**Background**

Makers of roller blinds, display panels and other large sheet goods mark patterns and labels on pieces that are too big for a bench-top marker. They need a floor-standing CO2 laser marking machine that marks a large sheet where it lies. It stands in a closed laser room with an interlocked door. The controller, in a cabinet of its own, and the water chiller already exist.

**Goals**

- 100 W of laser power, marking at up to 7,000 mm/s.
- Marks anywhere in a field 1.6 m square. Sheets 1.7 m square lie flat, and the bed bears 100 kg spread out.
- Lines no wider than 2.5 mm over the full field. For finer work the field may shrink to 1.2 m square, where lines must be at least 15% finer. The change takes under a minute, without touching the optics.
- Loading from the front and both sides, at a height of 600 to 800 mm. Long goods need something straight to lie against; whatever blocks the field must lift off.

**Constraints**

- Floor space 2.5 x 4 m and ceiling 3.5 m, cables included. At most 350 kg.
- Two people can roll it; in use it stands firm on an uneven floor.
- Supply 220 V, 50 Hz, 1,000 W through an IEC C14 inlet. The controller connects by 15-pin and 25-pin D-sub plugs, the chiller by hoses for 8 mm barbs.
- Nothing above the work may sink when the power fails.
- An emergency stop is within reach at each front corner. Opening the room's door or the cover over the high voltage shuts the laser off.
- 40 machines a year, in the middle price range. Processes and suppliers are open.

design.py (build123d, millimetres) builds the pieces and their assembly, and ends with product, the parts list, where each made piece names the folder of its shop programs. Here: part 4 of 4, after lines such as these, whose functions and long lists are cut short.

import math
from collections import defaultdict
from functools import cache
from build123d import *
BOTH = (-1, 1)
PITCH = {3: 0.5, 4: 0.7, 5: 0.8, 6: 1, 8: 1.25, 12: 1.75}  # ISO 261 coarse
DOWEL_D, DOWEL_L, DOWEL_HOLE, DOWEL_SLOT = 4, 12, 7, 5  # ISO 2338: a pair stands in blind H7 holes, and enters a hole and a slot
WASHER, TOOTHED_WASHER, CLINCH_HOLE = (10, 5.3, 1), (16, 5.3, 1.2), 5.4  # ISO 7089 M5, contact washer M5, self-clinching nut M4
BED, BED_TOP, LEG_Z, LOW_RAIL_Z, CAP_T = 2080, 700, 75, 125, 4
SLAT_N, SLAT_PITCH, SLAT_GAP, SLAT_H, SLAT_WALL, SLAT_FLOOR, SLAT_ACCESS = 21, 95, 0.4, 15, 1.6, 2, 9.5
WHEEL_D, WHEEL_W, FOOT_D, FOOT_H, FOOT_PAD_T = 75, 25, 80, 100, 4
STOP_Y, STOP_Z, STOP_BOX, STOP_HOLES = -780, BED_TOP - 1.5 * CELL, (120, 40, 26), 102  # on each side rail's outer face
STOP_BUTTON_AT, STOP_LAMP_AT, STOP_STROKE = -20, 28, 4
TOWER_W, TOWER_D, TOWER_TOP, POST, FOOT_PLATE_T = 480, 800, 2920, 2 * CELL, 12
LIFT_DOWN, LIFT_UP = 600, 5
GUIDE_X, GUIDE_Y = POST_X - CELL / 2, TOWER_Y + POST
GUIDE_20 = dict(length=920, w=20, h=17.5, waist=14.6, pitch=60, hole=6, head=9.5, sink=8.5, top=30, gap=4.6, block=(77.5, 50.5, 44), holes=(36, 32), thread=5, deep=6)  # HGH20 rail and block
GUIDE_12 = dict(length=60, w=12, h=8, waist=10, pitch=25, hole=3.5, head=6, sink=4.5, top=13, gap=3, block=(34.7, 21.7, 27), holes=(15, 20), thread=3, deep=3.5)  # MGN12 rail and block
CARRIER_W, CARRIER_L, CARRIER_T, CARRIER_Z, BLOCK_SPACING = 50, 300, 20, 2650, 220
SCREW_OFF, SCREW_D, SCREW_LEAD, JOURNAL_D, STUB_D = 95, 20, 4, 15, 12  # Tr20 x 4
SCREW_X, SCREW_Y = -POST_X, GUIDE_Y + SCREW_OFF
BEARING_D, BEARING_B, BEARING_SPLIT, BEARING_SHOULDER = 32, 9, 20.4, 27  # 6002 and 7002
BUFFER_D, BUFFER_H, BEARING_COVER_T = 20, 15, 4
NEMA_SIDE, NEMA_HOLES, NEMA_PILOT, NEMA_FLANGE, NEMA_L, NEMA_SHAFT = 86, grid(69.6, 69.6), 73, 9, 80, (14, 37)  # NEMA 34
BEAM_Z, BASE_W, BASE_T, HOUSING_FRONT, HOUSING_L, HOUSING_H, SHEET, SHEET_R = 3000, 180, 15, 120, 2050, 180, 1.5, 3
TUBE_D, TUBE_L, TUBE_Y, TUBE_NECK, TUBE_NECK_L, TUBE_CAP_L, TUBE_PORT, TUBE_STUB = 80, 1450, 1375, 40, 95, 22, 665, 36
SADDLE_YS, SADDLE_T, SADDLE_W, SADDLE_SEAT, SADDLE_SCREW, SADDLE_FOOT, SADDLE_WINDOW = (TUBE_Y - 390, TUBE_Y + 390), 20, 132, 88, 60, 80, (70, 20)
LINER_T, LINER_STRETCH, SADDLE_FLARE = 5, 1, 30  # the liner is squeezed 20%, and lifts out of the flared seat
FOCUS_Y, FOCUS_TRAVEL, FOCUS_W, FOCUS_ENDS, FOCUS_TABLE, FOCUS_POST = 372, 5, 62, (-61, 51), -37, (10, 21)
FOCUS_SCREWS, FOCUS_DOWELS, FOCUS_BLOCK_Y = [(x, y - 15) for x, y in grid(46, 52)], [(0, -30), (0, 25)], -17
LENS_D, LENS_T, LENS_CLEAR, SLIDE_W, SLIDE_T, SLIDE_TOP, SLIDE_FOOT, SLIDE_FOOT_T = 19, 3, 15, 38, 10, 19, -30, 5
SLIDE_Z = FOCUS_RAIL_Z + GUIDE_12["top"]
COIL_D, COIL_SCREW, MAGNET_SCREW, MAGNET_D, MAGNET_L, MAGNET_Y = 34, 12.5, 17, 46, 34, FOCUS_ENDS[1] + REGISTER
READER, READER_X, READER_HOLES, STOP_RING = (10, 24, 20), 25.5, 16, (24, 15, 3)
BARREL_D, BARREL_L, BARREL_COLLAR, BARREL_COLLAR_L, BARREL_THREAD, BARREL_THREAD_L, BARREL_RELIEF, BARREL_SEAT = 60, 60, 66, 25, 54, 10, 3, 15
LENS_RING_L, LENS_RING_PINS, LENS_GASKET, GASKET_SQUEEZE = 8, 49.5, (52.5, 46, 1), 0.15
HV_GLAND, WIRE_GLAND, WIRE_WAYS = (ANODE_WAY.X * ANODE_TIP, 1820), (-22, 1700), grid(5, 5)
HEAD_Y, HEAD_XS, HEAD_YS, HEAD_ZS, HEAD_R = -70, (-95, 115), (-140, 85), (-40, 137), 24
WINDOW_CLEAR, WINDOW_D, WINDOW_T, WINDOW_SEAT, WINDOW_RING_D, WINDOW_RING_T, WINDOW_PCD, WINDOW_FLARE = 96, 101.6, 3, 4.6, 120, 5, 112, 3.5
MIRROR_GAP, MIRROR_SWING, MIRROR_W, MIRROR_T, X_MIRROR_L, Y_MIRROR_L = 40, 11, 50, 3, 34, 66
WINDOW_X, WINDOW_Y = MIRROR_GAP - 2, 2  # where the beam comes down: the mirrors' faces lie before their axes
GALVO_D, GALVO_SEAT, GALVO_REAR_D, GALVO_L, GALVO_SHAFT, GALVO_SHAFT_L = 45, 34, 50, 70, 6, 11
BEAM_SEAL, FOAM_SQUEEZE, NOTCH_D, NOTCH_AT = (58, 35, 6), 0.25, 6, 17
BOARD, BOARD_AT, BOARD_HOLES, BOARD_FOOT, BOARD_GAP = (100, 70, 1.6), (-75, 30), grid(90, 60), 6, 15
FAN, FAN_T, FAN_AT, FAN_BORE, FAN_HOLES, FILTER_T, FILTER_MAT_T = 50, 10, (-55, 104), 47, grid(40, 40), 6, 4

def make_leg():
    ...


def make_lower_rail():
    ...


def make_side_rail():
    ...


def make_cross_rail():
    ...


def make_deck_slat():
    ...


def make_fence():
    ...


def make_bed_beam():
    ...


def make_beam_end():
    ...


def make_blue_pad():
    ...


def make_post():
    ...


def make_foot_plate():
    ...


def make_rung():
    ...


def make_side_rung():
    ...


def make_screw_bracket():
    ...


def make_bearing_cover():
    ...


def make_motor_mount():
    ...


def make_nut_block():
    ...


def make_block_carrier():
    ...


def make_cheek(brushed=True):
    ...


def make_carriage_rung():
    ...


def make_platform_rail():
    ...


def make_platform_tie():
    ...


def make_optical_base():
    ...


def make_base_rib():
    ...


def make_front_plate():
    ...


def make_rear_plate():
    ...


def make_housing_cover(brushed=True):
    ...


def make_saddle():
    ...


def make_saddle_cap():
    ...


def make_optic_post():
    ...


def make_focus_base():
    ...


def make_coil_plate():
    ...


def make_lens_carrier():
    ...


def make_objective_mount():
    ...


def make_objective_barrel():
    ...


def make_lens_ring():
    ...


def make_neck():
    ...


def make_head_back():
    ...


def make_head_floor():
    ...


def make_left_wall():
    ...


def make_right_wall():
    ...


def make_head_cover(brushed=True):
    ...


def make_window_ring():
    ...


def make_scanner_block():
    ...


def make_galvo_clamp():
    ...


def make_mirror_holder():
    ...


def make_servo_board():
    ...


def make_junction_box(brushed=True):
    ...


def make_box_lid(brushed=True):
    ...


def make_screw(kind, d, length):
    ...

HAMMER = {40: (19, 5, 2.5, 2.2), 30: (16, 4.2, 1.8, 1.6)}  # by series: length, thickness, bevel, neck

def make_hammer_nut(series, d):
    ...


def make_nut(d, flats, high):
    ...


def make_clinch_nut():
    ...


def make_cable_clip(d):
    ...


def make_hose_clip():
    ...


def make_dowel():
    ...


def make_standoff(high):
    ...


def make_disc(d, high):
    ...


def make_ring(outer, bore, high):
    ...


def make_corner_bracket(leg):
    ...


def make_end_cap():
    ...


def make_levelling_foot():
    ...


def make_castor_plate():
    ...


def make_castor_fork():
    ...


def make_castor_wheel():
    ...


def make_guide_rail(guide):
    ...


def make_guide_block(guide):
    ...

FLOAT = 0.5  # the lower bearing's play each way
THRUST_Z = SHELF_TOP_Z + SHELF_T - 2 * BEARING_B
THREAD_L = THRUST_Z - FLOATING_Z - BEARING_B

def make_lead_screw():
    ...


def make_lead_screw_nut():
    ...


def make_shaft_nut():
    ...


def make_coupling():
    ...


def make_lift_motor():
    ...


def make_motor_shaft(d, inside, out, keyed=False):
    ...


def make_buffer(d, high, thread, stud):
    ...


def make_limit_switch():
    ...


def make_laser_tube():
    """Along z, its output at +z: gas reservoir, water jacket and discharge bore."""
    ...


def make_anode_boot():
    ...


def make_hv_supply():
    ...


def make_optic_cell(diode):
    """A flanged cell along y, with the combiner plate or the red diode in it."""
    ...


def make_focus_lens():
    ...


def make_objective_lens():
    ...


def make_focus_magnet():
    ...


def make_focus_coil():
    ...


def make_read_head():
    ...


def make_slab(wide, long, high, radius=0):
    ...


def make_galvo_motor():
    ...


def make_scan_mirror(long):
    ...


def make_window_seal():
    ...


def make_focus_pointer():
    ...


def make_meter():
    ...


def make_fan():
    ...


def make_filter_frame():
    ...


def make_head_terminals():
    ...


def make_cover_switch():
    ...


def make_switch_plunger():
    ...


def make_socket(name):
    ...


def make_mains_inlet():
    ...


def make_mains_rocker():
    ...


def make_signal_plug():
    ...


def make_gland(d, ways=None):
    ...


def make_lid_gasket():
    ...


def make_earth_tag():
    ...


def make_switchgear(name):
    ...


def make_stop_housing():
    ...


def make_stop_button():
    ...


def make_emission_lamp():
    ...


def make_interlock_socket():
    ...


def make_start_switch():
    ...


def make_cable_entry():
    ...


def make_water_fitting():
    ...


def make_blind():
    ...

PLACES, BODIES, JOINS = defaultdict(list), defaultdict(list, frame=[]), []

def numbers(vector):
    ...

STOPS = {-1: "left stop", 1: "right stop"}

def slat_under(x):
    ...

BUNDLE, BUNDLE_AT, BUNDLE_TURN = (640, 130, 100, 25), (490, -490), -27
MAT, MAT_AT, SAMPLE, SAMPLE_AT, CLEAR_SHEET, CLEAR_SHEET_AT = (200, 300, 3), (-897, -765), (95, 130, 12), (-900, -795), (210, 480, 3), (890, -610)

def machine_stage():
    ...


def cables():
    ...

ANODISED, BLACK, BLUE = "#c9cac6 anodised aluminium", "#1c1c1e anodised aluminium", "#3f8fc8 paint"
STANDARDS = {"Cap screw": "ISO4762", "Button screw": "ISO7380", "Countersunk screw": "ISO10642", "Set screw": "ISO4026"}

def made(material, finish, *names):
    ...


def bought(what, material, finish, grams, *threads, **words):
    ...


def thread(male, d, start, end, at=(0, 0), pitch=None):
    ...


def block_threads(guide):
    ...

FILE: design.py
def pieces():
    castor, screw = "swivel castor for profile, two-hole plate 104 x 50, 75 x 25 polyurethane, 110 kg", "lead screw Tr20x4 with flanged bronze nut, ends machined, 1024 long"
    guide, mini = "profile rail and carriage 20, standard, 920 long, 17.8 kN", "profile rail and carriage miniature 12, standard, 60 long, 2.84 kN"
    stepper, thrust = "NEMA stepper motor 34, 86 x 80, keyed shaft 14, 4.5 N m, 5.5 A, with spring-applied brake 72 x 50, 2 N m, 24 V 15 W", "angular contact ball bearing 7002, 15 x 32 x 9, sealed"
    tube, coil = "CO2 laser tube 100 W, glass, water-cooled, 80 x 1450", "hollow voice coil motor 46 mm, 8 N/A, 24 V, 3 A peak"
    galvo, stop = "galvanometer scan motor 45 mm with ball bearings and optical angle sensor, 0.06 N m/A, 24 V, 3 A peak", "emergency stop station for profile 40, 40 mm head, twist release, 2 NC, with warning lamp 24 V 0.5 W"
    key = "key switch 22 mm, off, on and spring-returned start, key free at off only, 2 NO, 10 A"
    foot, inlet = "levelling foot M12 x 68, steel base 80 with rubber pad, 500 kg", "IEC appliance inlet C14 with two-pole switch, 10 A 250 V, screwed"
    switch, remote, air = "microswitch V3, pin plunger, gold contacts, 1 NO", "round panel socket GX16, 4 pins, 5 A", "fan filter 50 x 50 with mat G3"
    listed = {
        **made("aluminium 6063-T6", ANODISED, "Leg", "Lower rail", "Side rail", "Cross rail", "Fence", "Post", "Rung", "Side rung", "Carriage rung", "Platform rail", "Platform tie"),
        **made("aluminium 6063-T6", "#8a9193 anodised aluminium", "Deck slat"),
        **made("aluminium 6063-T6", "#d2d1cb paint", "Bed beam"),
        **made("aluminium 5052-H32", "#d2d1cb paint", "Beam end", "Housing cover"),
        **made("aluminium 5052-H32", BLUE, "Head cover"),
        **made("aluminium 6061-T6", BLUE, "Left wall", "Right wall"),
        **made("aluminium 6061-T6", ANODISED, "Screw bracket", "Motor mount", "Nut block", "Block carrier", "Cheek", "Optical base", "Base rib", "Front plate", "Rear plate",
               "Neck", "Head back", "Head floor", "Window ring", "Scanner block", "Mirror holder"),
        **made("aluminium 6061-T6", BLACK, "Optic post", "Focus base", "Coil plate", "Lens carrier", "Objective mount", "Objective barrel", "Lens ring", "Galvo clamp"),
        **made("acetal (POM)", "white plastic", "Saddle", "Saddle cap"),
        **made("mild steel S235", "zinc steel", "Foot plate", "Bearing cover"),
        **made("steel DC01", "#d2d1cb paint", "Junction box", "Box lid"),
        **made("foam", "#5b93ee plastic", "Blue pad"),
        **made("FR4", "green plastic", "Servo board"),
        **{name: {"bought": f"{STANDARDS[kind]} {size}"} for name in PLACES for kind, _, size in [name.rpartition(" ")] if kind in STANDARDS},
        **{f"Hammer nut {s} M{d}": bought(f"hammer nut for profile {s}, slot 8, M{d}, steel", "mild steel", "zinc steel", 4.6, thread(False, d, HAMMER[s][3], -HAMMER[s][1])) for s, d in ((40, 5), (40, 6), (30, 6))},
        **{f"Corner bracket {leg}": bought(f"die-cast corner bracket {leg} x {leg} for slot 8 profile", "aluminium A380", ANODISED, grams) for leg, grams in ((80, 140), (40, 50), (30, 22))},
        "End cap": bought("end cap for profile 40 x 80", "PA6", "black plastic", 14),
        "Levelling foot": bought(foot, "zinc steel", "zinc steel", 215, thread(True, 12, 32, FOOT_H)),
        "Foot pad": bought(foot, "rubber", "#b0603a plastic", 25),
        "Foot nut": {"bought": "ISO4032 M12"},
        "Dowel": {"bought": f"ISO2338 {DOWEL_D}x{DOWEL_L}"},
        "Castor plate": bought(castor, "zinc steel", "zinc steel", 190),
        "Castor fork": bought(castor, "zinc steel", "zinc steel", 194),
        "Castor wheel": bought(castor, "polyurethane", "#3a2a26 plastic", 100),
        "Lift rail": bought(guide, "bearing steel", "ground steel", 2030),
        "Lift block": bought(guide, "bearing steel", "ground steel", 300, *block_threads(GUIDE_20)),
        "Lead screw": bought(screw, "steel C45", "ground steel", 2000, thread(True, JOURNAL_D, THREAD_L + 2 * BEARING_B - 1, THREAD_L + 2 * BEARING_B + 16, pitch=1)),
        "Lead screw nut": bought(screw, "bronze", "brass", 260),
        "Shaft nut": bought("bearing lock nut M15x1, 22 across flats", "steel C45", "blackened steel", 20, thread(False, JOURNAL_D, 0, 13, pitch=1)),
        "Thrust bearing outer ring": bought(thrust, "bearing steel", "ground steel", 20),
        "Thrust bearing inner ring": bought(thrust, "bearing steel", "ground steel", 10),
        "Floating bearing outer ring": {"bought": "BEARING 6002"},
        "Floating bearing inner ring": {"bought": "BEARING 6002"},
        "Bearing spacer": bought("distance ring 31.8 x 27 x 8, steel", "mild steel", "ground steel", 14),
        "Coupling": bought("jaw coupling with clamp hubs, 30 x 35, bores 14 with keyway and 12, 7 N m", "aluminium", "aluminium", 50),
        "Lift motor": bought(stepper, "laminated steel", "black paint", 2950),
        "Lift motor shaft": bought(stepper, "stainless steel 303", "ground steel", 48),
        "Lift buffer": bought("rubber buffer 20 x 15, stud M6 x 10", "rubber", "black rubber", 12, thread(True, 6, 0, -10)),
        "Limit switch": bought("inductive proximity sensor, block, 4 mm, 24 V, NC", "PBT", "#d9b21e plastic", 45),
        "Laser tube": bought(tube, "glass", "clear", 3600),
        "Tube mirror cap": bought(tube, "aluminium", "copper", 70),
        "Saddle liner": bought("silicone sleeve 79 x 90, 20 wide, Shore A 30", "silicone", "black rubber", 32),
        "Jack nut": {"bought": "ISO4032 M8"},
        "Saddle washer": {"bought": "ISO7089 M5"},
        "Hose clip": bought("spring band clip for a hose of 11", "spring steel", "zinc steel", 2),
        **{f"Cable clip {d}": bought(f"P-clip for a cable of {d}, 12 wide, hole M5", "stainless steel 304", "stainless steel 304", 4) for d in (6, 8, 10)},
        "Anode boot": bought("right-angle silicone anode boot with skirt, 40 kV", "silicone", "red plastic", 23),
        "High voltage supply": bought("enclosed laser power supply for a 100 W tube, 220 V 600 W, 35 kV 28 mA, with fan and protect input", "aluminium", "#45474a paint", 2800),
        "Milliammeter": bought("panel milliammeter 0 to 50 mA", "ABS", "black plastic", 30),
        "Focus pointer": bought("red focus pointer 650 nm 1 mW, 5 V, swivel mount M12", "aluminium", BLACK, 30, {"male": True, "d": 12, "pitch": PITCH[12], "from": [0, 0, 0], "to": [0, 14, 0]}),
        "Beam combiner": bought("beam combiner, zinc selenide, in a cell of 40", "glass", "#d9a520 plastic", 20),
        "Red diode": bought("red laser diode module 650 nm 5 mW, 5 V, in an adjusting cell of 40", "aluminium", BLACK, 65),
        "Focus rail": bought(mini, "bearing steel", "ground steel", 39),
        "Focus block": bought(mini, "bearing steel", "ground steel", 34, *block_threads(GUIDE_12)),
        "Focus lens": bought("plano-concave lens 19 mm, f -76.2, zinc selenide", "glass", "#d9a520 plastic", 4),
        "Focus magnet": bought(coil, "steel", "zinc steel", 320, *[thread(False, 4, 0, 8, (side * MAGNET_SCREW, 0)) for side in BOTH]),
        "Focus coil": bought(coil, "copper", "copper", 40, *[thread(False, 3, 0, 6, (side * COIL_SCREW, 0)) for side in BOTH]),
        "Focus buffer": bought("rubber buffer 7 x 16, stud M3 x 6", "rubber", "black rubber", 1, thread(True, 3, 0, -6)),
        "Focus stop ring": bought("rubber washer 24 x 15 x 3", "rubber", "black rubber", 1),
        "Encoder read head": bought("optical linear encoder read head, sine, cosine and index, period 20 um, 3.3 V", "aluminium", BLACK, 10),
        "Encoder scale": bought("self-adhesive encoder scale 24 x 5, index mark at its middle", "stainless steel 304", "chrome", 0.5),
        "Objective lens": bought("plano-convex lens 50.8 mm, f 190.5, zinc selenide", "glass", "#d9a520 plastic", 47),
        "Lens gasket": bought("flat silicone gasket 52.5 x 46 x 1", "silicone", "black rubber", 0.6),
        "Galvo motor": bought(galvo, "steel", "ground steel", 620),
        "Galvo rotor": bought(galvo, "steel", "ground steel", 15),
        "X mirror": bought("scan mirror 50 x 34 x 3 with root tab, gold on silicon", "silicon", "brass", 10.5),
        "Y mirror": bought("scan mirror 50 x 66 x 3 with root tab, gold on silicon", "silicon", "brass", 21.5),
        "Exit window": bought("protective window 101.6 x 3, zinc selenide", "glass", "#5a4a22 plastic", 128),
        "Window seal": {"bought": "ORING 98x2"},
        "Beam seal": bought("self-adhesive closed-cell foam ring 58 x 35 x 6", "foam", "black rubber", 2),
        "Fan": bought("axial fan 50 x 50 x 10, 24 V 1.5 W, 18 m3/h", "PBT", "black plastic", 20),
        "Filter frame": bought(air, "ABS", "black plastic", 6),
        "Filter mat": bought(air, "felt", "white plastic", 0.5),
        "Fan nut": {"bought": "ISO4032 M3"},
        "Head terminals": bought("distribution terminal block, 2 x 5 ways, 20 A, one way fused 0.5 A", "PA6", "grey plastic", 40),
        "Cover switch": bought(switch, "PBT", "black plastic", 6),
        "Cover switch plunger": bought(switch, "PBT", "red plastic", 0.1),
        **{name: bought(f"male-female hexagon standoff M3 x {h} + 6, 5 across flats, brass", "brass", "brass", 0.2 * h, thread(True, 3, 0, -6), thread(False, 3, h, max(0.8, h - 8)))
           for name, h in (("Short standoff", BOARD_FOOT), ("Long standoff", BOARD_GAP))},
        "Socket DA15": bought("D-sub panel socket, 15 pins", "steel", "zinc steel", 10),
        "Socket DB25": bought("D-sub panel socket, 25 pins", "steel", "zinc steel", 14),
        "Socket C14": bought(inlet, "PA6", "black plastic", 23),
        "Mains rocker": bought(inlet, "PC", "red plastic", 1.5),
        "Interlock socket": bought(remote, "zinc", "chrome", 9, thread(True, 16, 0, -12, pitch=1)),
        "Interlock socket nut": bought(remote, "brass", "chrome", 3, thread(False, 16, 0, 3, pitch=1)),
        "Signal plug": bought("D-sub plug, 15 pins, metal hood with cable clamp", "zinc", "zinc steel", 35),
        "Gland M12": {"bought": "GLAND M12"},
        "Gland M20": bought("cable gland M20x1.5", "PA6", "black plastic", 12, thread(True, 20, 0, -8, pitch=1.5)),
        "Wire gland": bought("cable gland M20x1.5 with a slit seal for four leads of 4", "PA6", "black plastic", 13, thread(True, 20, 0, -8, pitch=1.5)),
        "Lid gasket": bought("self-adhesive closed-cell foam gasket strip 10 x 5", "foam", "black rubber", 11),
        "Earth tag": bought("ring terminal M5 for the earth wire", "copper", "copper", 2),
        "Toothed washer": bought("toothed contact lock washer for M5, 16 across", "spring steel", "zinc steel", 1.6),
        "Earth nut": {"bought": "ISO4032 M5"},
        "Socket nut": {"bought": "ISO4032 M3"},
        "Clinch nut": {"bought": "CLINCH M4"},
        "Breaker": bought("two-pole residual-current circuit breaker C10, 30 mA, 250 V, on its rail clip", "PA6", "white plastic", 230),
        "Contactor": bought("contactor 12 A, coil 24 V DC 5 W, with holding contact", "PA6", "grey plastic", 340),
        "Terminal strip": bought("two-deck terminal strip, 24 ways, 20 A", "PA6", "grey plastic", 110),
        "Fuse block": bought("fuse block with two fuses 5 x 20, 10 A and 1 A", "PA6", "grey plastic", 40),
        "Stepper driver": bought("stepper driver 20 to 80 V, 8 A peak", "aluminium", BLACK, 280),
        "Mains filter": bought("mains filter 250 V 10 A", "steel", "zinc steel", 180),
        "Drive supply": bought("enclosed power supply 220 V to 24 V 14.6 A, 350 W", "aluminium", "aluminium", 760),
        "Lift supply": bought("enclosed power supply 220 V to 48 V 2.3 A, 110 W", "aluminium", "aluminium", 340),
        "Control supply": bought("rail power supply 220 V to 24 V 0.63 A, 15 W, class II, current-limited", "PC", "grey plastic", 80),
        "Stop housing": bought(stop, "PA6", "#d9b21e plastic", 85, thread(False, 16, STOP_BOX[2], STOP_BOX[2] - 12, (STOP_LAMP_AT, 0), pitch=1)),
        "Stop button": bought(stop, "PA6", "red plastic", 25),
        "Emission lamp": bought(stop, "PC", "orange plastic", 5, thread(True, 16, 0, -10, pitch=1)),
        "Start switch": bought(key, "PA6", "black plastic", 25, thread(True, 22, 0, -14, pitch=1.5)),
        "Start switch nut": bought(key, "PA6", "black plastic", 3, thread(False, 22, 0, 6, pitch=1.5)),
        "Start contacts": bought(key, "PA6", "grey plastic", 20),
        "Cable entry": bought("split cable entry frame with ten grommets and strain relief", "PA6", "black plastic", 80),
        "Flow switch": bought("water flow switch 1.5 l/min with hose barbs 8", "acetal", "black plastic", 45),
        "Hose union": bought("wall-mounted hose union with barbs 8", "acetal", "black plastic", 30),
        "Blind": bought("roller blind to be marked", "PVC", "#d6dcc8 plastic", 1800, prop=True),
        "Bundle of blanks": bought("wrapped bundle of blanks", "card", "#c7a5ab plastic", 2500, prop=True),
        "Black sheet": bought("black test sheet", "card", "black plastic", 120, prop=True),
        "Sample": bought("marked sample", "card", "#efe39a plastic", 90, prop=True),
        "Clear sheet": bought("acrylic test sheet", "acrylic", "clear", 360, prop=True),
    }
    listed["Foot plate"]["threads"] = [thread(False, 12, 0, FOOT_PLATE_T)]
    listed["Objective barrel"]["threads"] = [thread(False, BARREL_THREAD, 0, -BARREL_THREAD_L, pitch=1)]
    listed["Lens ring"]["threads"] = [thread(True, BARREL_THREAD, 0, LENS_RING_L, pitch=1)]
    return listed


def copies(name, shape):
    return [place * shape for place in PLACES[name]]


def screws(kind, d, length):
    return copies(f"{kind} M{d}x{length}", make_screw(kind, d, length))


if __name__ == "__main__":
    order = machine_stage().steps
    assembly = Compound(children=[
        *copies("Side rail", make_side_rail()),  # Side rail
        *copies("Cross rail", make_cross_rail()),  # Cross rail
        *copies("Leg", make_leg()),  # Leg
        *copies("Lower rail", make_lower_rail()),  # Lower rail
        *copies("Post", make_post()),  # Post
        *copies("Block carrier", make_block_carrier()),  # Block carrier
        *copies("Screw bracket", make_screw_bracket()),  # Screw bracket
        *copies("Nut block", make_nut_block()),  # Nut block
        *copies("Bearing cover", make_bearing_cover()),  # Bearing cover
        *copies("Motor mount", make_motor_mount()),  # Motor mount
        *copies("Rung", make_rung()),  # Rung
        *copies("Side rung", make_side_rung()),  # Side rung
        *copies("Foot plate", make_foot_plate()),  # Foot plate
        *copies("Deck slat", make_deck_slat()),  # Deck slat
        *copies("Fence", make_fence()),  # Fence
        *copies("Platform rail", make_platform_rail()),  # Platform rail
        *copies("Platform tie", make_platform_tie()),  # Platform tie
        *copies("Cheek", make_cheek()),  # Cheek
        *copies("Carriage rung", make_carriage_rung()),  # Carriage rung
        *copies("Optical base", make_optical_base()),  # Optical base
        *copies("Front plate", make_front_plate()),  # Front plate
        *copies("Rear plate", make_rear_plate()),  # Rear plate
        *copies("Base rib", make_base_rib()),  # Base rib
        *copies("Left wall", make_left_wall()),  # Left wall
        *copies("Servo board", make_servo_board()),  # Servo board
        *copies("Head floor", make_head_floor()),  # Head floor
        *copies("Scanner block", make_scanner_block()),  # Scanner block
        *copies("Galvo clamp", make_galvo_clamp()),  # Galvo clamp
        *copies("Mirror holder", make_mirror_holder()),  # Mirror holder
        *copies("Window ring", make_window_ring()),  # Window ring
        *copies("Right wall", make_right_wall()),  # Right wall
        *copies("Neck", make_neck()),  # Neck
        *copies("Head back", make_head_back()),  # Head back
        *copies("Head cover", make_head_cover()),  # Head cover
        *copies("Focus base", make_focus_base()),  # Focus base
        *copies("Lens carrier", make_lens_carrier()),  # Lens carrier
        *copies("Coil plate", make_coil_plate()),  # Coil plate
        *copies("Objective barrel", make_objective_barrel()),  # Objective barrel
        *copies("Lens ring", make_lens_ring()),  # Lens ring
        *copies("Objective mount", make_objective_mount()),  # Objective mount
        *copies("Optic post", make_optic_post()),  # Optic post
        *copies("Saddle", make_saddle()),  # Saddle
        *copies("Saddle cap", make_saddle_cap()),  # Saddle cap
        *copies("Housing cover", make_housing_cover()),  # Housing cover
        *copies("Junction box", make_junction_box()),  # Junction box
        *copies("Box lid", make_box_lid()),  # Box lid
        *copies("Bed beam", make_bed_beam()),  # Bed beam
        *copies("Beam end", make_beam_end()),  # Beam end
        *copies("Blue pad", make_blue_pad()),  # Blue pad
        *copies("End cap", make_end_cap()),  # End cap
        *copies("Hammer nut 40 M6", make_hammer_nut(40, 6)),  # Hammer nut 40 M6
        *copies("Corner bracket 40", make_corner_bracket(40)),  # Corner bracket 40
        *copies("Corner bracket 80", make_corner_bracket(80)),  # Corner bracket 80
        *copies("Castor plate", make_castor_plate()),  # Castor plate
        *copies("Castor fork", make_castor_fork()),  # Castor fork
        *copies("Castor wheel", make_castor_wheel()),  # Castor wheel
        *copies("Levelling foot", make_levelling_foot()),  # Levelling foot
        *copies("Foot pad", make_disc(FOOT_D, FOOT_PAD_T)),  # Foot pad
        *copies("Foot nut", make_nut(12, 18, 10.8)),  # Foot nut
        *copies("Hammer nut 40 M5", make_hammer_nut(40, 5)),  # Hammer nut 40 M5
        *copies("Lift rail", make_guide_rail(GUIDE_20)),  # Lift rail
        *copies("Lift block", make_guide_block(GUIDE_20)),  # Lift block
        *copies("Lift buffer", make_buffer(BUFFER_D, BUFFER_H, 6, 10)),  # Lift buffer
        *copies("Lead screw", make_lead_screw()),  # Lead screw
        *copies("Lead screw nut", make_lead_screw_nut()),  # Lead screw nut
        *copies("Thrust bearing outer ring", make_ring(BEARING_D, BEARING_SPLIT + 0.1, BEARING_B)),  # Thrust bearing outer ring
        *copies("Thrust bearing inner ring", make_ring(BEARING_SPLIT, JOURNAL_D, BEARING_B)),  # Thrust bearing inner ring
        *copies("Shaft nut", make_shaft_nut()),  # Shaft nut
        *copies("Floating bearing outer ring", make_ring(BEARING_D, BEARING_SPLIT + 0.1, BEARING_B)),  # Floating bearing outer ring
        *copies("Floating bearing inner ring", make_ring(BEARING_SPLIT, JOURNAL_D, BEARING_B)),  # Floating bearing inner ring
        *copies("Bearing spacer", make_ring(BEARING_D - 0.2, BEARING_SHOULDER, BEARING_B - 2 * FLOAT)),  # Bearing spacer
        *copies("Coupling", make_coupling()),  # Coupling
        *copies("Lift motor", make_lift_motor()),  # Lift motor
        *copies("Lift motor shaft", make_motor_shaft(NEMA_SHAFT[0], 40, NEMA_SHAFT[1], keyed=True)),  # Lift motor shaft
        *copies("Limit switch", make_limit_switch()),  # Limit switch
        *copies("Cable clip 6", make_cable_clip(6)),  # Cable clip 6
        *copies("Cable clip 8", make_cable_clip(8)),  # Cable clip 8
        *copies("Hammer nut 30 M6", make_hammer_nut(30, 6)),  # Hammer nut 30 M6
        *copies("Corner bracket 30", make_corner_bracket(30)),  # Corner bracket 30
        *copies("Cable clip 10", make_cable_clip(10)),  # Cable clip 10
        *copies("Milliammeter", make_meter()),  # Milliammeter
        *copies("Focus pointer", make_focus_pointer()),  # Focus pointer
        *copies("Gland M20", make_gland(20)),  # Gland M20
        *copies("Wire gland", make_gland(20, WIRE_WAYS)),  # Wire gland
        *copies("Cover switch", make_cover_switch()),  # Cover switch
        *copies("Cover switch plunger", make_switch_plunger()),  # Cover switch plunger
        *copies("Short standoff", make_standoff(BOARD_FOOT)),  # Short standoff
        *copies("Long standoff", make_standoff(BOARD_GAP)),  # Long standoff
        *copies("Socket DA15", make_socket("DA-15")),  # Socket DA15
        *copies("Signal plug", make_signal_plug()),  # Signal plug
        *copies("Toothed washer", make_ring(*TOOTHED_WASHER)),  # Toothed washer
        *copies("Earth tag", make_earth_tag()),  # Earth tag
        *copies("Dowel", make_dowel()),  # Dowel
        *copies("Galvo motor", make_galvo_motor()),  # Galvo motor
        *copies("Galvo rotor", make_motor_shaft(GALVO_SHAFT - 0.02, 60, GALVO_SHAFT_L)),  # Galvo rotor
        *copies("X mirror", make_scan_mirror(X_MIRROR_L)),  # X mirror
        *copies("Y mirror", make_scan_mirror(Y_MIRROR_L)),  # Y mirror
        *copies("Window seal", make_window_seal()),  # Window seal
        *copies("Exit window", make_disc(WINDOW_D, WINDOW_T)),  # Exit window
        *copies("Gland M12", make_gland(12)),  # Gland M12
        *copies("Beam seal", make_ring(*BEAM_SEAL)),  # Beam seal
        *copies("Fan", make_fan()),  # Fan
        *copies("Filter frame", make_filter_frame()),  # Filter frame
        *copies("Filter mat", make_disc(FAN_BORE, FILTER_MAT_T)),  # Filter mat
        *copies("Fan nut", make_nut(3, 5.5, 2.4)),  # Fan nut
        *copies("Head terminals", make_head_terminals()),  # Head terminals
        *copies("High voltage supply", make_hv_supply()),  # High voltage supply
        *copies("Focus rail", make_guide_rail(GUIDE_12)),  # Focus rail
        *copies("Focus buffer", make_buffer(7, SLIDE_FOOT - FOCUS_TRAVEL - FOCUS_ENDS[0] - FOCUS_POST[0], 3, 6)),  # Focus buffer
        *copies("Focus block", make_guide_block(GUIDE_12)),  # Focus block
        *copies("Focus lens", make_focus_lens()),  # Focus lens
        *copies("Encoder scale", make_slab(0.5, READER[1], SLIDE_FOOT_T)),  # Encoder scale
        *copies("Encoder read head", make_read_head()),  # Encoder read head
        *copies("Focus magnet", make_focus_magnet()),  # Focus magnet
        *copies("Focus stop ring", make_ring(*STOP_RING)),  # Focus stop ring
        *copies("Focus coil", make_focus_coil()),  # Focus coil
        *copies("Objective lens", make_objective_lens()),  # Objective lens
        *copies("Lens gasket", make_ring(*LENS_GASKET)),  # Lens gasket
        *copies("Beam combiner", make_optic_cell(diode=False)),  # Beam combiner
        *copies("Red diode", make_optic_cell(diode=True)),  # Red diode
        *copies("Jack nut", make_nut(8, 13, 6.8)),  # Jack nut
        *copies("Saddle washer", make_ring(*WASHER)),  # Saddle washer
        *copies("Laser tube", make_laser_tube()),  # Laser tube
        *copies("Tube mirror cap", make_ring(TUBE_NECK - 2, 12, TUBE_CAP_L)),  # Tube mirror cap
        *copies("Saddle liner", make_ring(TUBE_D + 2 * LINER_T, TUBE_D - LINER_STRETCH, SADDLE_T)),  # Saddle liner
        *copies("Anode boot", make_anode_boot()),  # Anode boot
        *copies("Hose clip", make_hose_clip()),  # Hose clip
        *copies("Clinch nut", make_clinch_nut()),  # Clinch nut
        *copies("Stop housing", make_stop_housing()),  # Stop housing
        *copies("Stop button", make_stop_button()),  # Stop button
        *copies("Emission lamp", make_emission_lamp()),  # Emission lamp
        *copies("Interlock socket", make_interlock_socket()),  # Interlock socket
        *copies("Interlock socket nut", make_nut(16, 19, 3)),  # Interlock socket nut
        *copies("Start switch", make_start_switch()),  # Start switch
        *copies("Start switch nut", make_ring(29, 22, 6)),  # Start switch nut
        *copies("Start contacts", make_slab(20, 38, 33)),  # Start contacts
        *copies("Socket nut", make_nut(3, 5.5, 2.4)),  # Socket nut
        *copies("Socket DB25", make_socket("DB-25")),  # Socket DB25
        *copies("Socket C14", make_mains_inlet()),  # Socket C14
        *copies("Mains rocker", make_mains_rocker()),  # Mains rocker
        *copies("Breaker", make_switchgear("Breaker")),  # Breaker
        *copies("Contactor", make_switchgear("Contactor")),  # Contactor
        *copies("Terminal strip", make_switchgear("Terminal strip")),  # Terminal strip
        *copies("Stepper driver", make_switchgear("Stepper driver")),  # Stepper driver
        *copies("Mains filter", make_switchgear("Mains filter")),  # Mains filter
        *copies("Drive supply", make_switchgear("Drive supply")),  # Drive supply
        *copies("Lift supply", make_switchgear("Lift supply")),  # Lift supply
        *copies("Control supply", make_switchgear("Control supply")),  # Control supply
        *copies("Fuse block", make_switchgear("Fuse block")),  # Fuse block
        *copies("Lid gasket", make_lid_gasket()),  # Lid gasket
        *copies("Earth nut", make_nut(5, 8, 4.7)),  # Earth nut
        *copies("Cable entry", make_cable_entry()),  # Cable entry
        *copies("Flow switch", make_water_fitting()),  # Flow switch
        *copies("Hose union", make_water_fitting()),  # Hose union
        *copies("Blind", make_blind()),  # Blind
        *copies("Black sheet", make_slab(*MAT)),  # Black sheet
        *copies("Sample", make_slab(*SAMPLE)),  # Sample
        *copies("Clear sheet", make_slab(*CLEAR_SHEET)),  # Clear sheet
        *copies("Bundle of blanks", make_slab(*BUNDLE)),  # Bundle of blanks
        *screws("Button screw", 3, 8),  # Button screw M3x8
        *screws("Button screw", 3, 12),  # Button screw M3x12
        *screws("Button screw", 4, 8),  # Button screw M4x8
        *screws("Button screw", 5, 10),  # Button screw M5x10
        *screws("Button screw", 5, 20),  # Button screw M5x20
        *screws("Button screw", 6, 20),  # Button screw M6x20
        *screws("Button screw", 8, 20),  # Button screw M8x20
        *screws("Cap screw", 3, 8),  # Cap screw M3x8
        *screws("Cap screw", 3, 10),  # Cap screw M3x10
        *screws("Cap screw", 3, 14),  # Cap screw M3x14
        *screws("Cap screw", 3, 16),  # Cap screw M3x16
        *screws("Cap screw", 3, 25),  # Cap screw M3x25
        *screws("Cap screw", 3, 30),  # Cap screw M3x30
        *screws("Cap screw", 4, 14),  # Cap screw M4x14
        *screws("Cap screw", 4, 16),  # Cap screw M4x16
        *screws("Cap screw", 4, 25),  # Cap screw M4x25
        *screws("Cap screw", 4, 40),  # Cap screw M4x40
        *screws("Cap screw", 5, 12),  # Cap screw M5x12
        *screws("Cap screw", 5, 18),  # Cap screw M5x18
        *screws("Cap screw", 5, 20),  # Cap screw M5x20
        *screws("Cap screw", 5, 25),  # Cap screw M5x25
        *screws("Cap screw", 5, 30),  # Cap screw M5x30
        *screws("Cap screw", 5, 50),  # Cap screw M5x50
        *screws("Cap screw", 5, 60),  # Cap screw M5x60
        *screws("Cap screw", 5, 65),  # Cap screw M5x65
        *screws("Cap screw", 6, 12),  # Cap screw M6x12
        *screws("Cap screw", 6, 14),  # Cap screw M6x14
        *screws("Cap screw", 6, 16),  # Cap screw M6x16
        *screws("Cap screw", 6, 20),  # Cap screw M6x20
        *screws("Cap screw", 6, 25),  # Cap screw M6x25
        *screws("Cap screw", 6, 30),  # Cap screw M6x30
        *screws("Cap screw", 8, 30),  # Cap screw M8x30
        *screws("Countersunk screw", 8, 30),  # Countersunk screw M8x30
        *screws("Set screw", 4, 8),  # Set screw M4x8
    ])

    product = {
        "name": "Large-format CO2 laser marking machine",
        "yearly": 40,
        "pieces": pieces(),
        "bodies": BODIES,
        "joins": JOINS,
        "joints": [
            {"name": "lift", "type": "slide", "on": "frame", "moves": "carriage", "at": [-GUIDE_X, GUIDE_Y + GUIDE_20["top"], CARRIER_Z], "axis": [0, 0, 1], "range": [-LIFT_DOWN, LIFT_UP]},
            {"name": "lift screw", "type": "hinge", "on": "frame", "moves": "lift screw", "at": [SCREW_X, SCREW_Y, THRUST_Z], "axis": [0, 0, 1]},
            {"name": "focus", "type": "slide", "on": "carriage", "moves": "focus slide", "at": [0, FOCUS_Y + FOCUS_BLOCK_Y, BEAM_Z + SLIDE_Z], "axis": [0, 1, 0], "range": [-FOCUS_TRAVEL, FOCUS_TRAVEL]},
            {"name": "X mirror", "type": "hinge", "on": "carriage", "moves": "X rotor", "at": [0, HEAD_Y, BEAM_Z], "axis": [0, 0, 1], "range": [-MIRROR_SWING, MIRROR_SWING]},
            {"name": "Y mirror", "type": "hinge", "on": "carriage", "moves": "Y rotor", "at": [MIRROR_GAP, HEAD_Y, BEAM_Z], "axis": [0, 1, 0], "range": [-MIRROR_SWING, MIRROR_SWING]},
            *[{"name": STOPS[side], "type": "slide", "on": "frame", "moves": STOPS[side], "at": numbers(place.position), "axis": [-side, 0, 0], "range": [0, STOP_STROKE]}
              for side, place in zip(BOTH, PLACES["Stop button"])],
            *[{"name": f"swivel {k}", "type": "hinge", "on": "frame", "moves": f"fork {k}", "at": numbers(place.position), "axis": [0, 0, 1]} for k, place in enumerate(PLACES["Castor fork"], 1)],
            *[{"name": f"axle {k}", "type": "hinge", "on": f"fork {k}", "moves": f"wheel {k}", "at": numbers(place.position), "axis": numbers(place.z_axis.direction)}
              for k, place in enumerate(PLACES["Castor wheel"], 1)]],
        "couples": [{"follows": "lift screw", "drive": "lift", "ratio": -360 / SCREW_LEAD, "between": ["Lead screw-1", "Lead screw nut-1"], "unit": True}],
        "stops": [
            {"joint": "lift", "at": -LIFT_DOWN, "between": ["Block carrier-1", "Lift buffer-1"]},
            {"joint": "lift", "at": LIFT_UP, "between": ["Block carrier-1", "Lift buffer-2"]},
            {"joint": "focus", "at": -FOCUS_TRAVEL, "between": ["Lens carrier-1", "Focus buffer-1"]},
            {"joint": "focus", "at": FOCUS_TRAVEL, "between": ["Focus coil-1", "Focus stop ring-1"]}],
        # Lift: half and all of the stepper's 4.5 N m through a lead of 4 at 28% efficiency, against 660 N of weight; a spring-applied brake of 2 N m holds the screw whenever power is off.
        # Focus and mirrors are driven directly, at 1 A continuously and 3 A at the peak; the mirrors' speed is that of marking at 7,000 mm/s.
        "drives": [
            {"joint": "lift", "by": ["Lift motor-1", "Lift motor shaft-1"], "rated": 990, "peak": 1980, "speed": 15, "brake": True},
            {"joint": "focus", "by": ["Focus magnet-1", "Focus coil-1"], "rated": 8, "peak": 24, "speed": 500, "brake": False},
            {"joint": "X mirror", "by": ["Galvo motor-1", "Galvo rotor-1"], "rated": 0.06, "peak": 0.18, "speed": 120, "brake": False},
            {"joint": "Y mirror", "by": ["Galvo motor-2", "Galvo rotor-2"], "rated": 0.06, "peak": 0.18, "speed": 120, "brake": False}],
        "tools": [{"on": "Exit window-1", "at": [WINDOW_X, HEAD_Y + WINDOW_Y, BEAM_Z + HEAD_ZS[0]], "payload_kg": 0}],  # the tool is the beam
        # Rails
        #   220 V, 5 A: C14 inlet with its switch, residual-current breaker C10, filter; from there the control supply, and by the contactor the other three supplies.
        #   24 V, 0.63 A: control supply, key (on), both stops, interlock socket (cabinet's stop and door), key (start) beside the holding contact, contactor coil and emission lamps.
        #     Any break cuts the laser and every drive, until the key is turned to start again.
        #   24 V, 14.6 A: drive supply and fuse block. 10 A by the head power cable (1.5 mm2) to the head's terminals: 3 A peak to each servo board (0.75 mm2), and 0.5 A fused to the fan.
        #     1 A to the limit switches and the lift's brake.
        #   48 V, 2.3 A: lift supply, to the stepper driver, which chops it to 5.5 A a phase.
        #   35 kV, 28 mA: high voltage supply, by the laser mains cable (with earth); in a conduit of its own to the anode, back through the milliammeter.
        #   5 V, 0.1 A: high voltage supply's terminal, to the red diode and the focus pointer. 3.3 V, 0.15 A: each servo board's low-noise regulator, to its sensor.
        # Loads and inputs
        #   X and Y galvanometers with their angle sensors: servo boards 3 and 2, by a motor and a sensor lead each.
        #   Voice coil and read head, which homes on its index mark: servo board 1, by two leads through the neck. Fan: head's terminals.
        #   Clock, sync and three data pairs (XY2-100): DA-15 at the junction box, scanner cable, DA-15 at the head, one lead to each board.
        #   Lift stepper: stepper driver, by the lift motor cable; step and direction come by the DB-25.
        #   Lift brake: terminal strip, by two cores of the lift motor cable; it grips when the contactor drops the drive supply.
        #   Two limit switches and the flow switch: terminal strip and DB-25; the flow switch lies in series with laser enable, which goes up the laser control cable.
        #   Both cover switches and the three boards' ready contacts: in series on the laser supply's protect input, so an open cover or a dead axis shuts off the 35 kV.
        #   Two stops with their emission lamps: terminal strip, by the left and the right stop cable.
        # A cable of several cores is drawn to one of its terminals; the laser mains cable's earth core goes to the terminal strip
        "cables": cables(),
        "order": order,
        "show": [
            {"move": {"lift": -450, "focus": 3.4}, "seconds": 2},
            {"move": {"X mirror": -MIRROR_SWING, "Y mirror": -MIRROR_SWING, "focus": 1.3}, "seconds": 0.4},
            {"move": {"X mirror": MIRROR_SWING}, "seconds": 0.5},
            {"move": {"Y mirror": MIRROR_SWING}, "seconds": 0.5},
            {"move": {"X mirror": -MIRROR_SWING}, "seconds": 0.5},
            {"move": {"Y mirror": -MIRROR_SWING}, "seconds": 0.5},
            {"move": {"lift": 0, "focus": 0, "X mirror": 0, "Y mirror": 0}, "seconds": 2}],
        "carries": [{"on": [slat_under(k * SLAT_PITCH) for k in range(-8, 9)], "newtons": 1000}],
        "spec": {"grams": 290000, "volts": 220, "watts": 1000, "size": [BED, None, BEAM_Z + HEAD_ZS[1]]},
    }
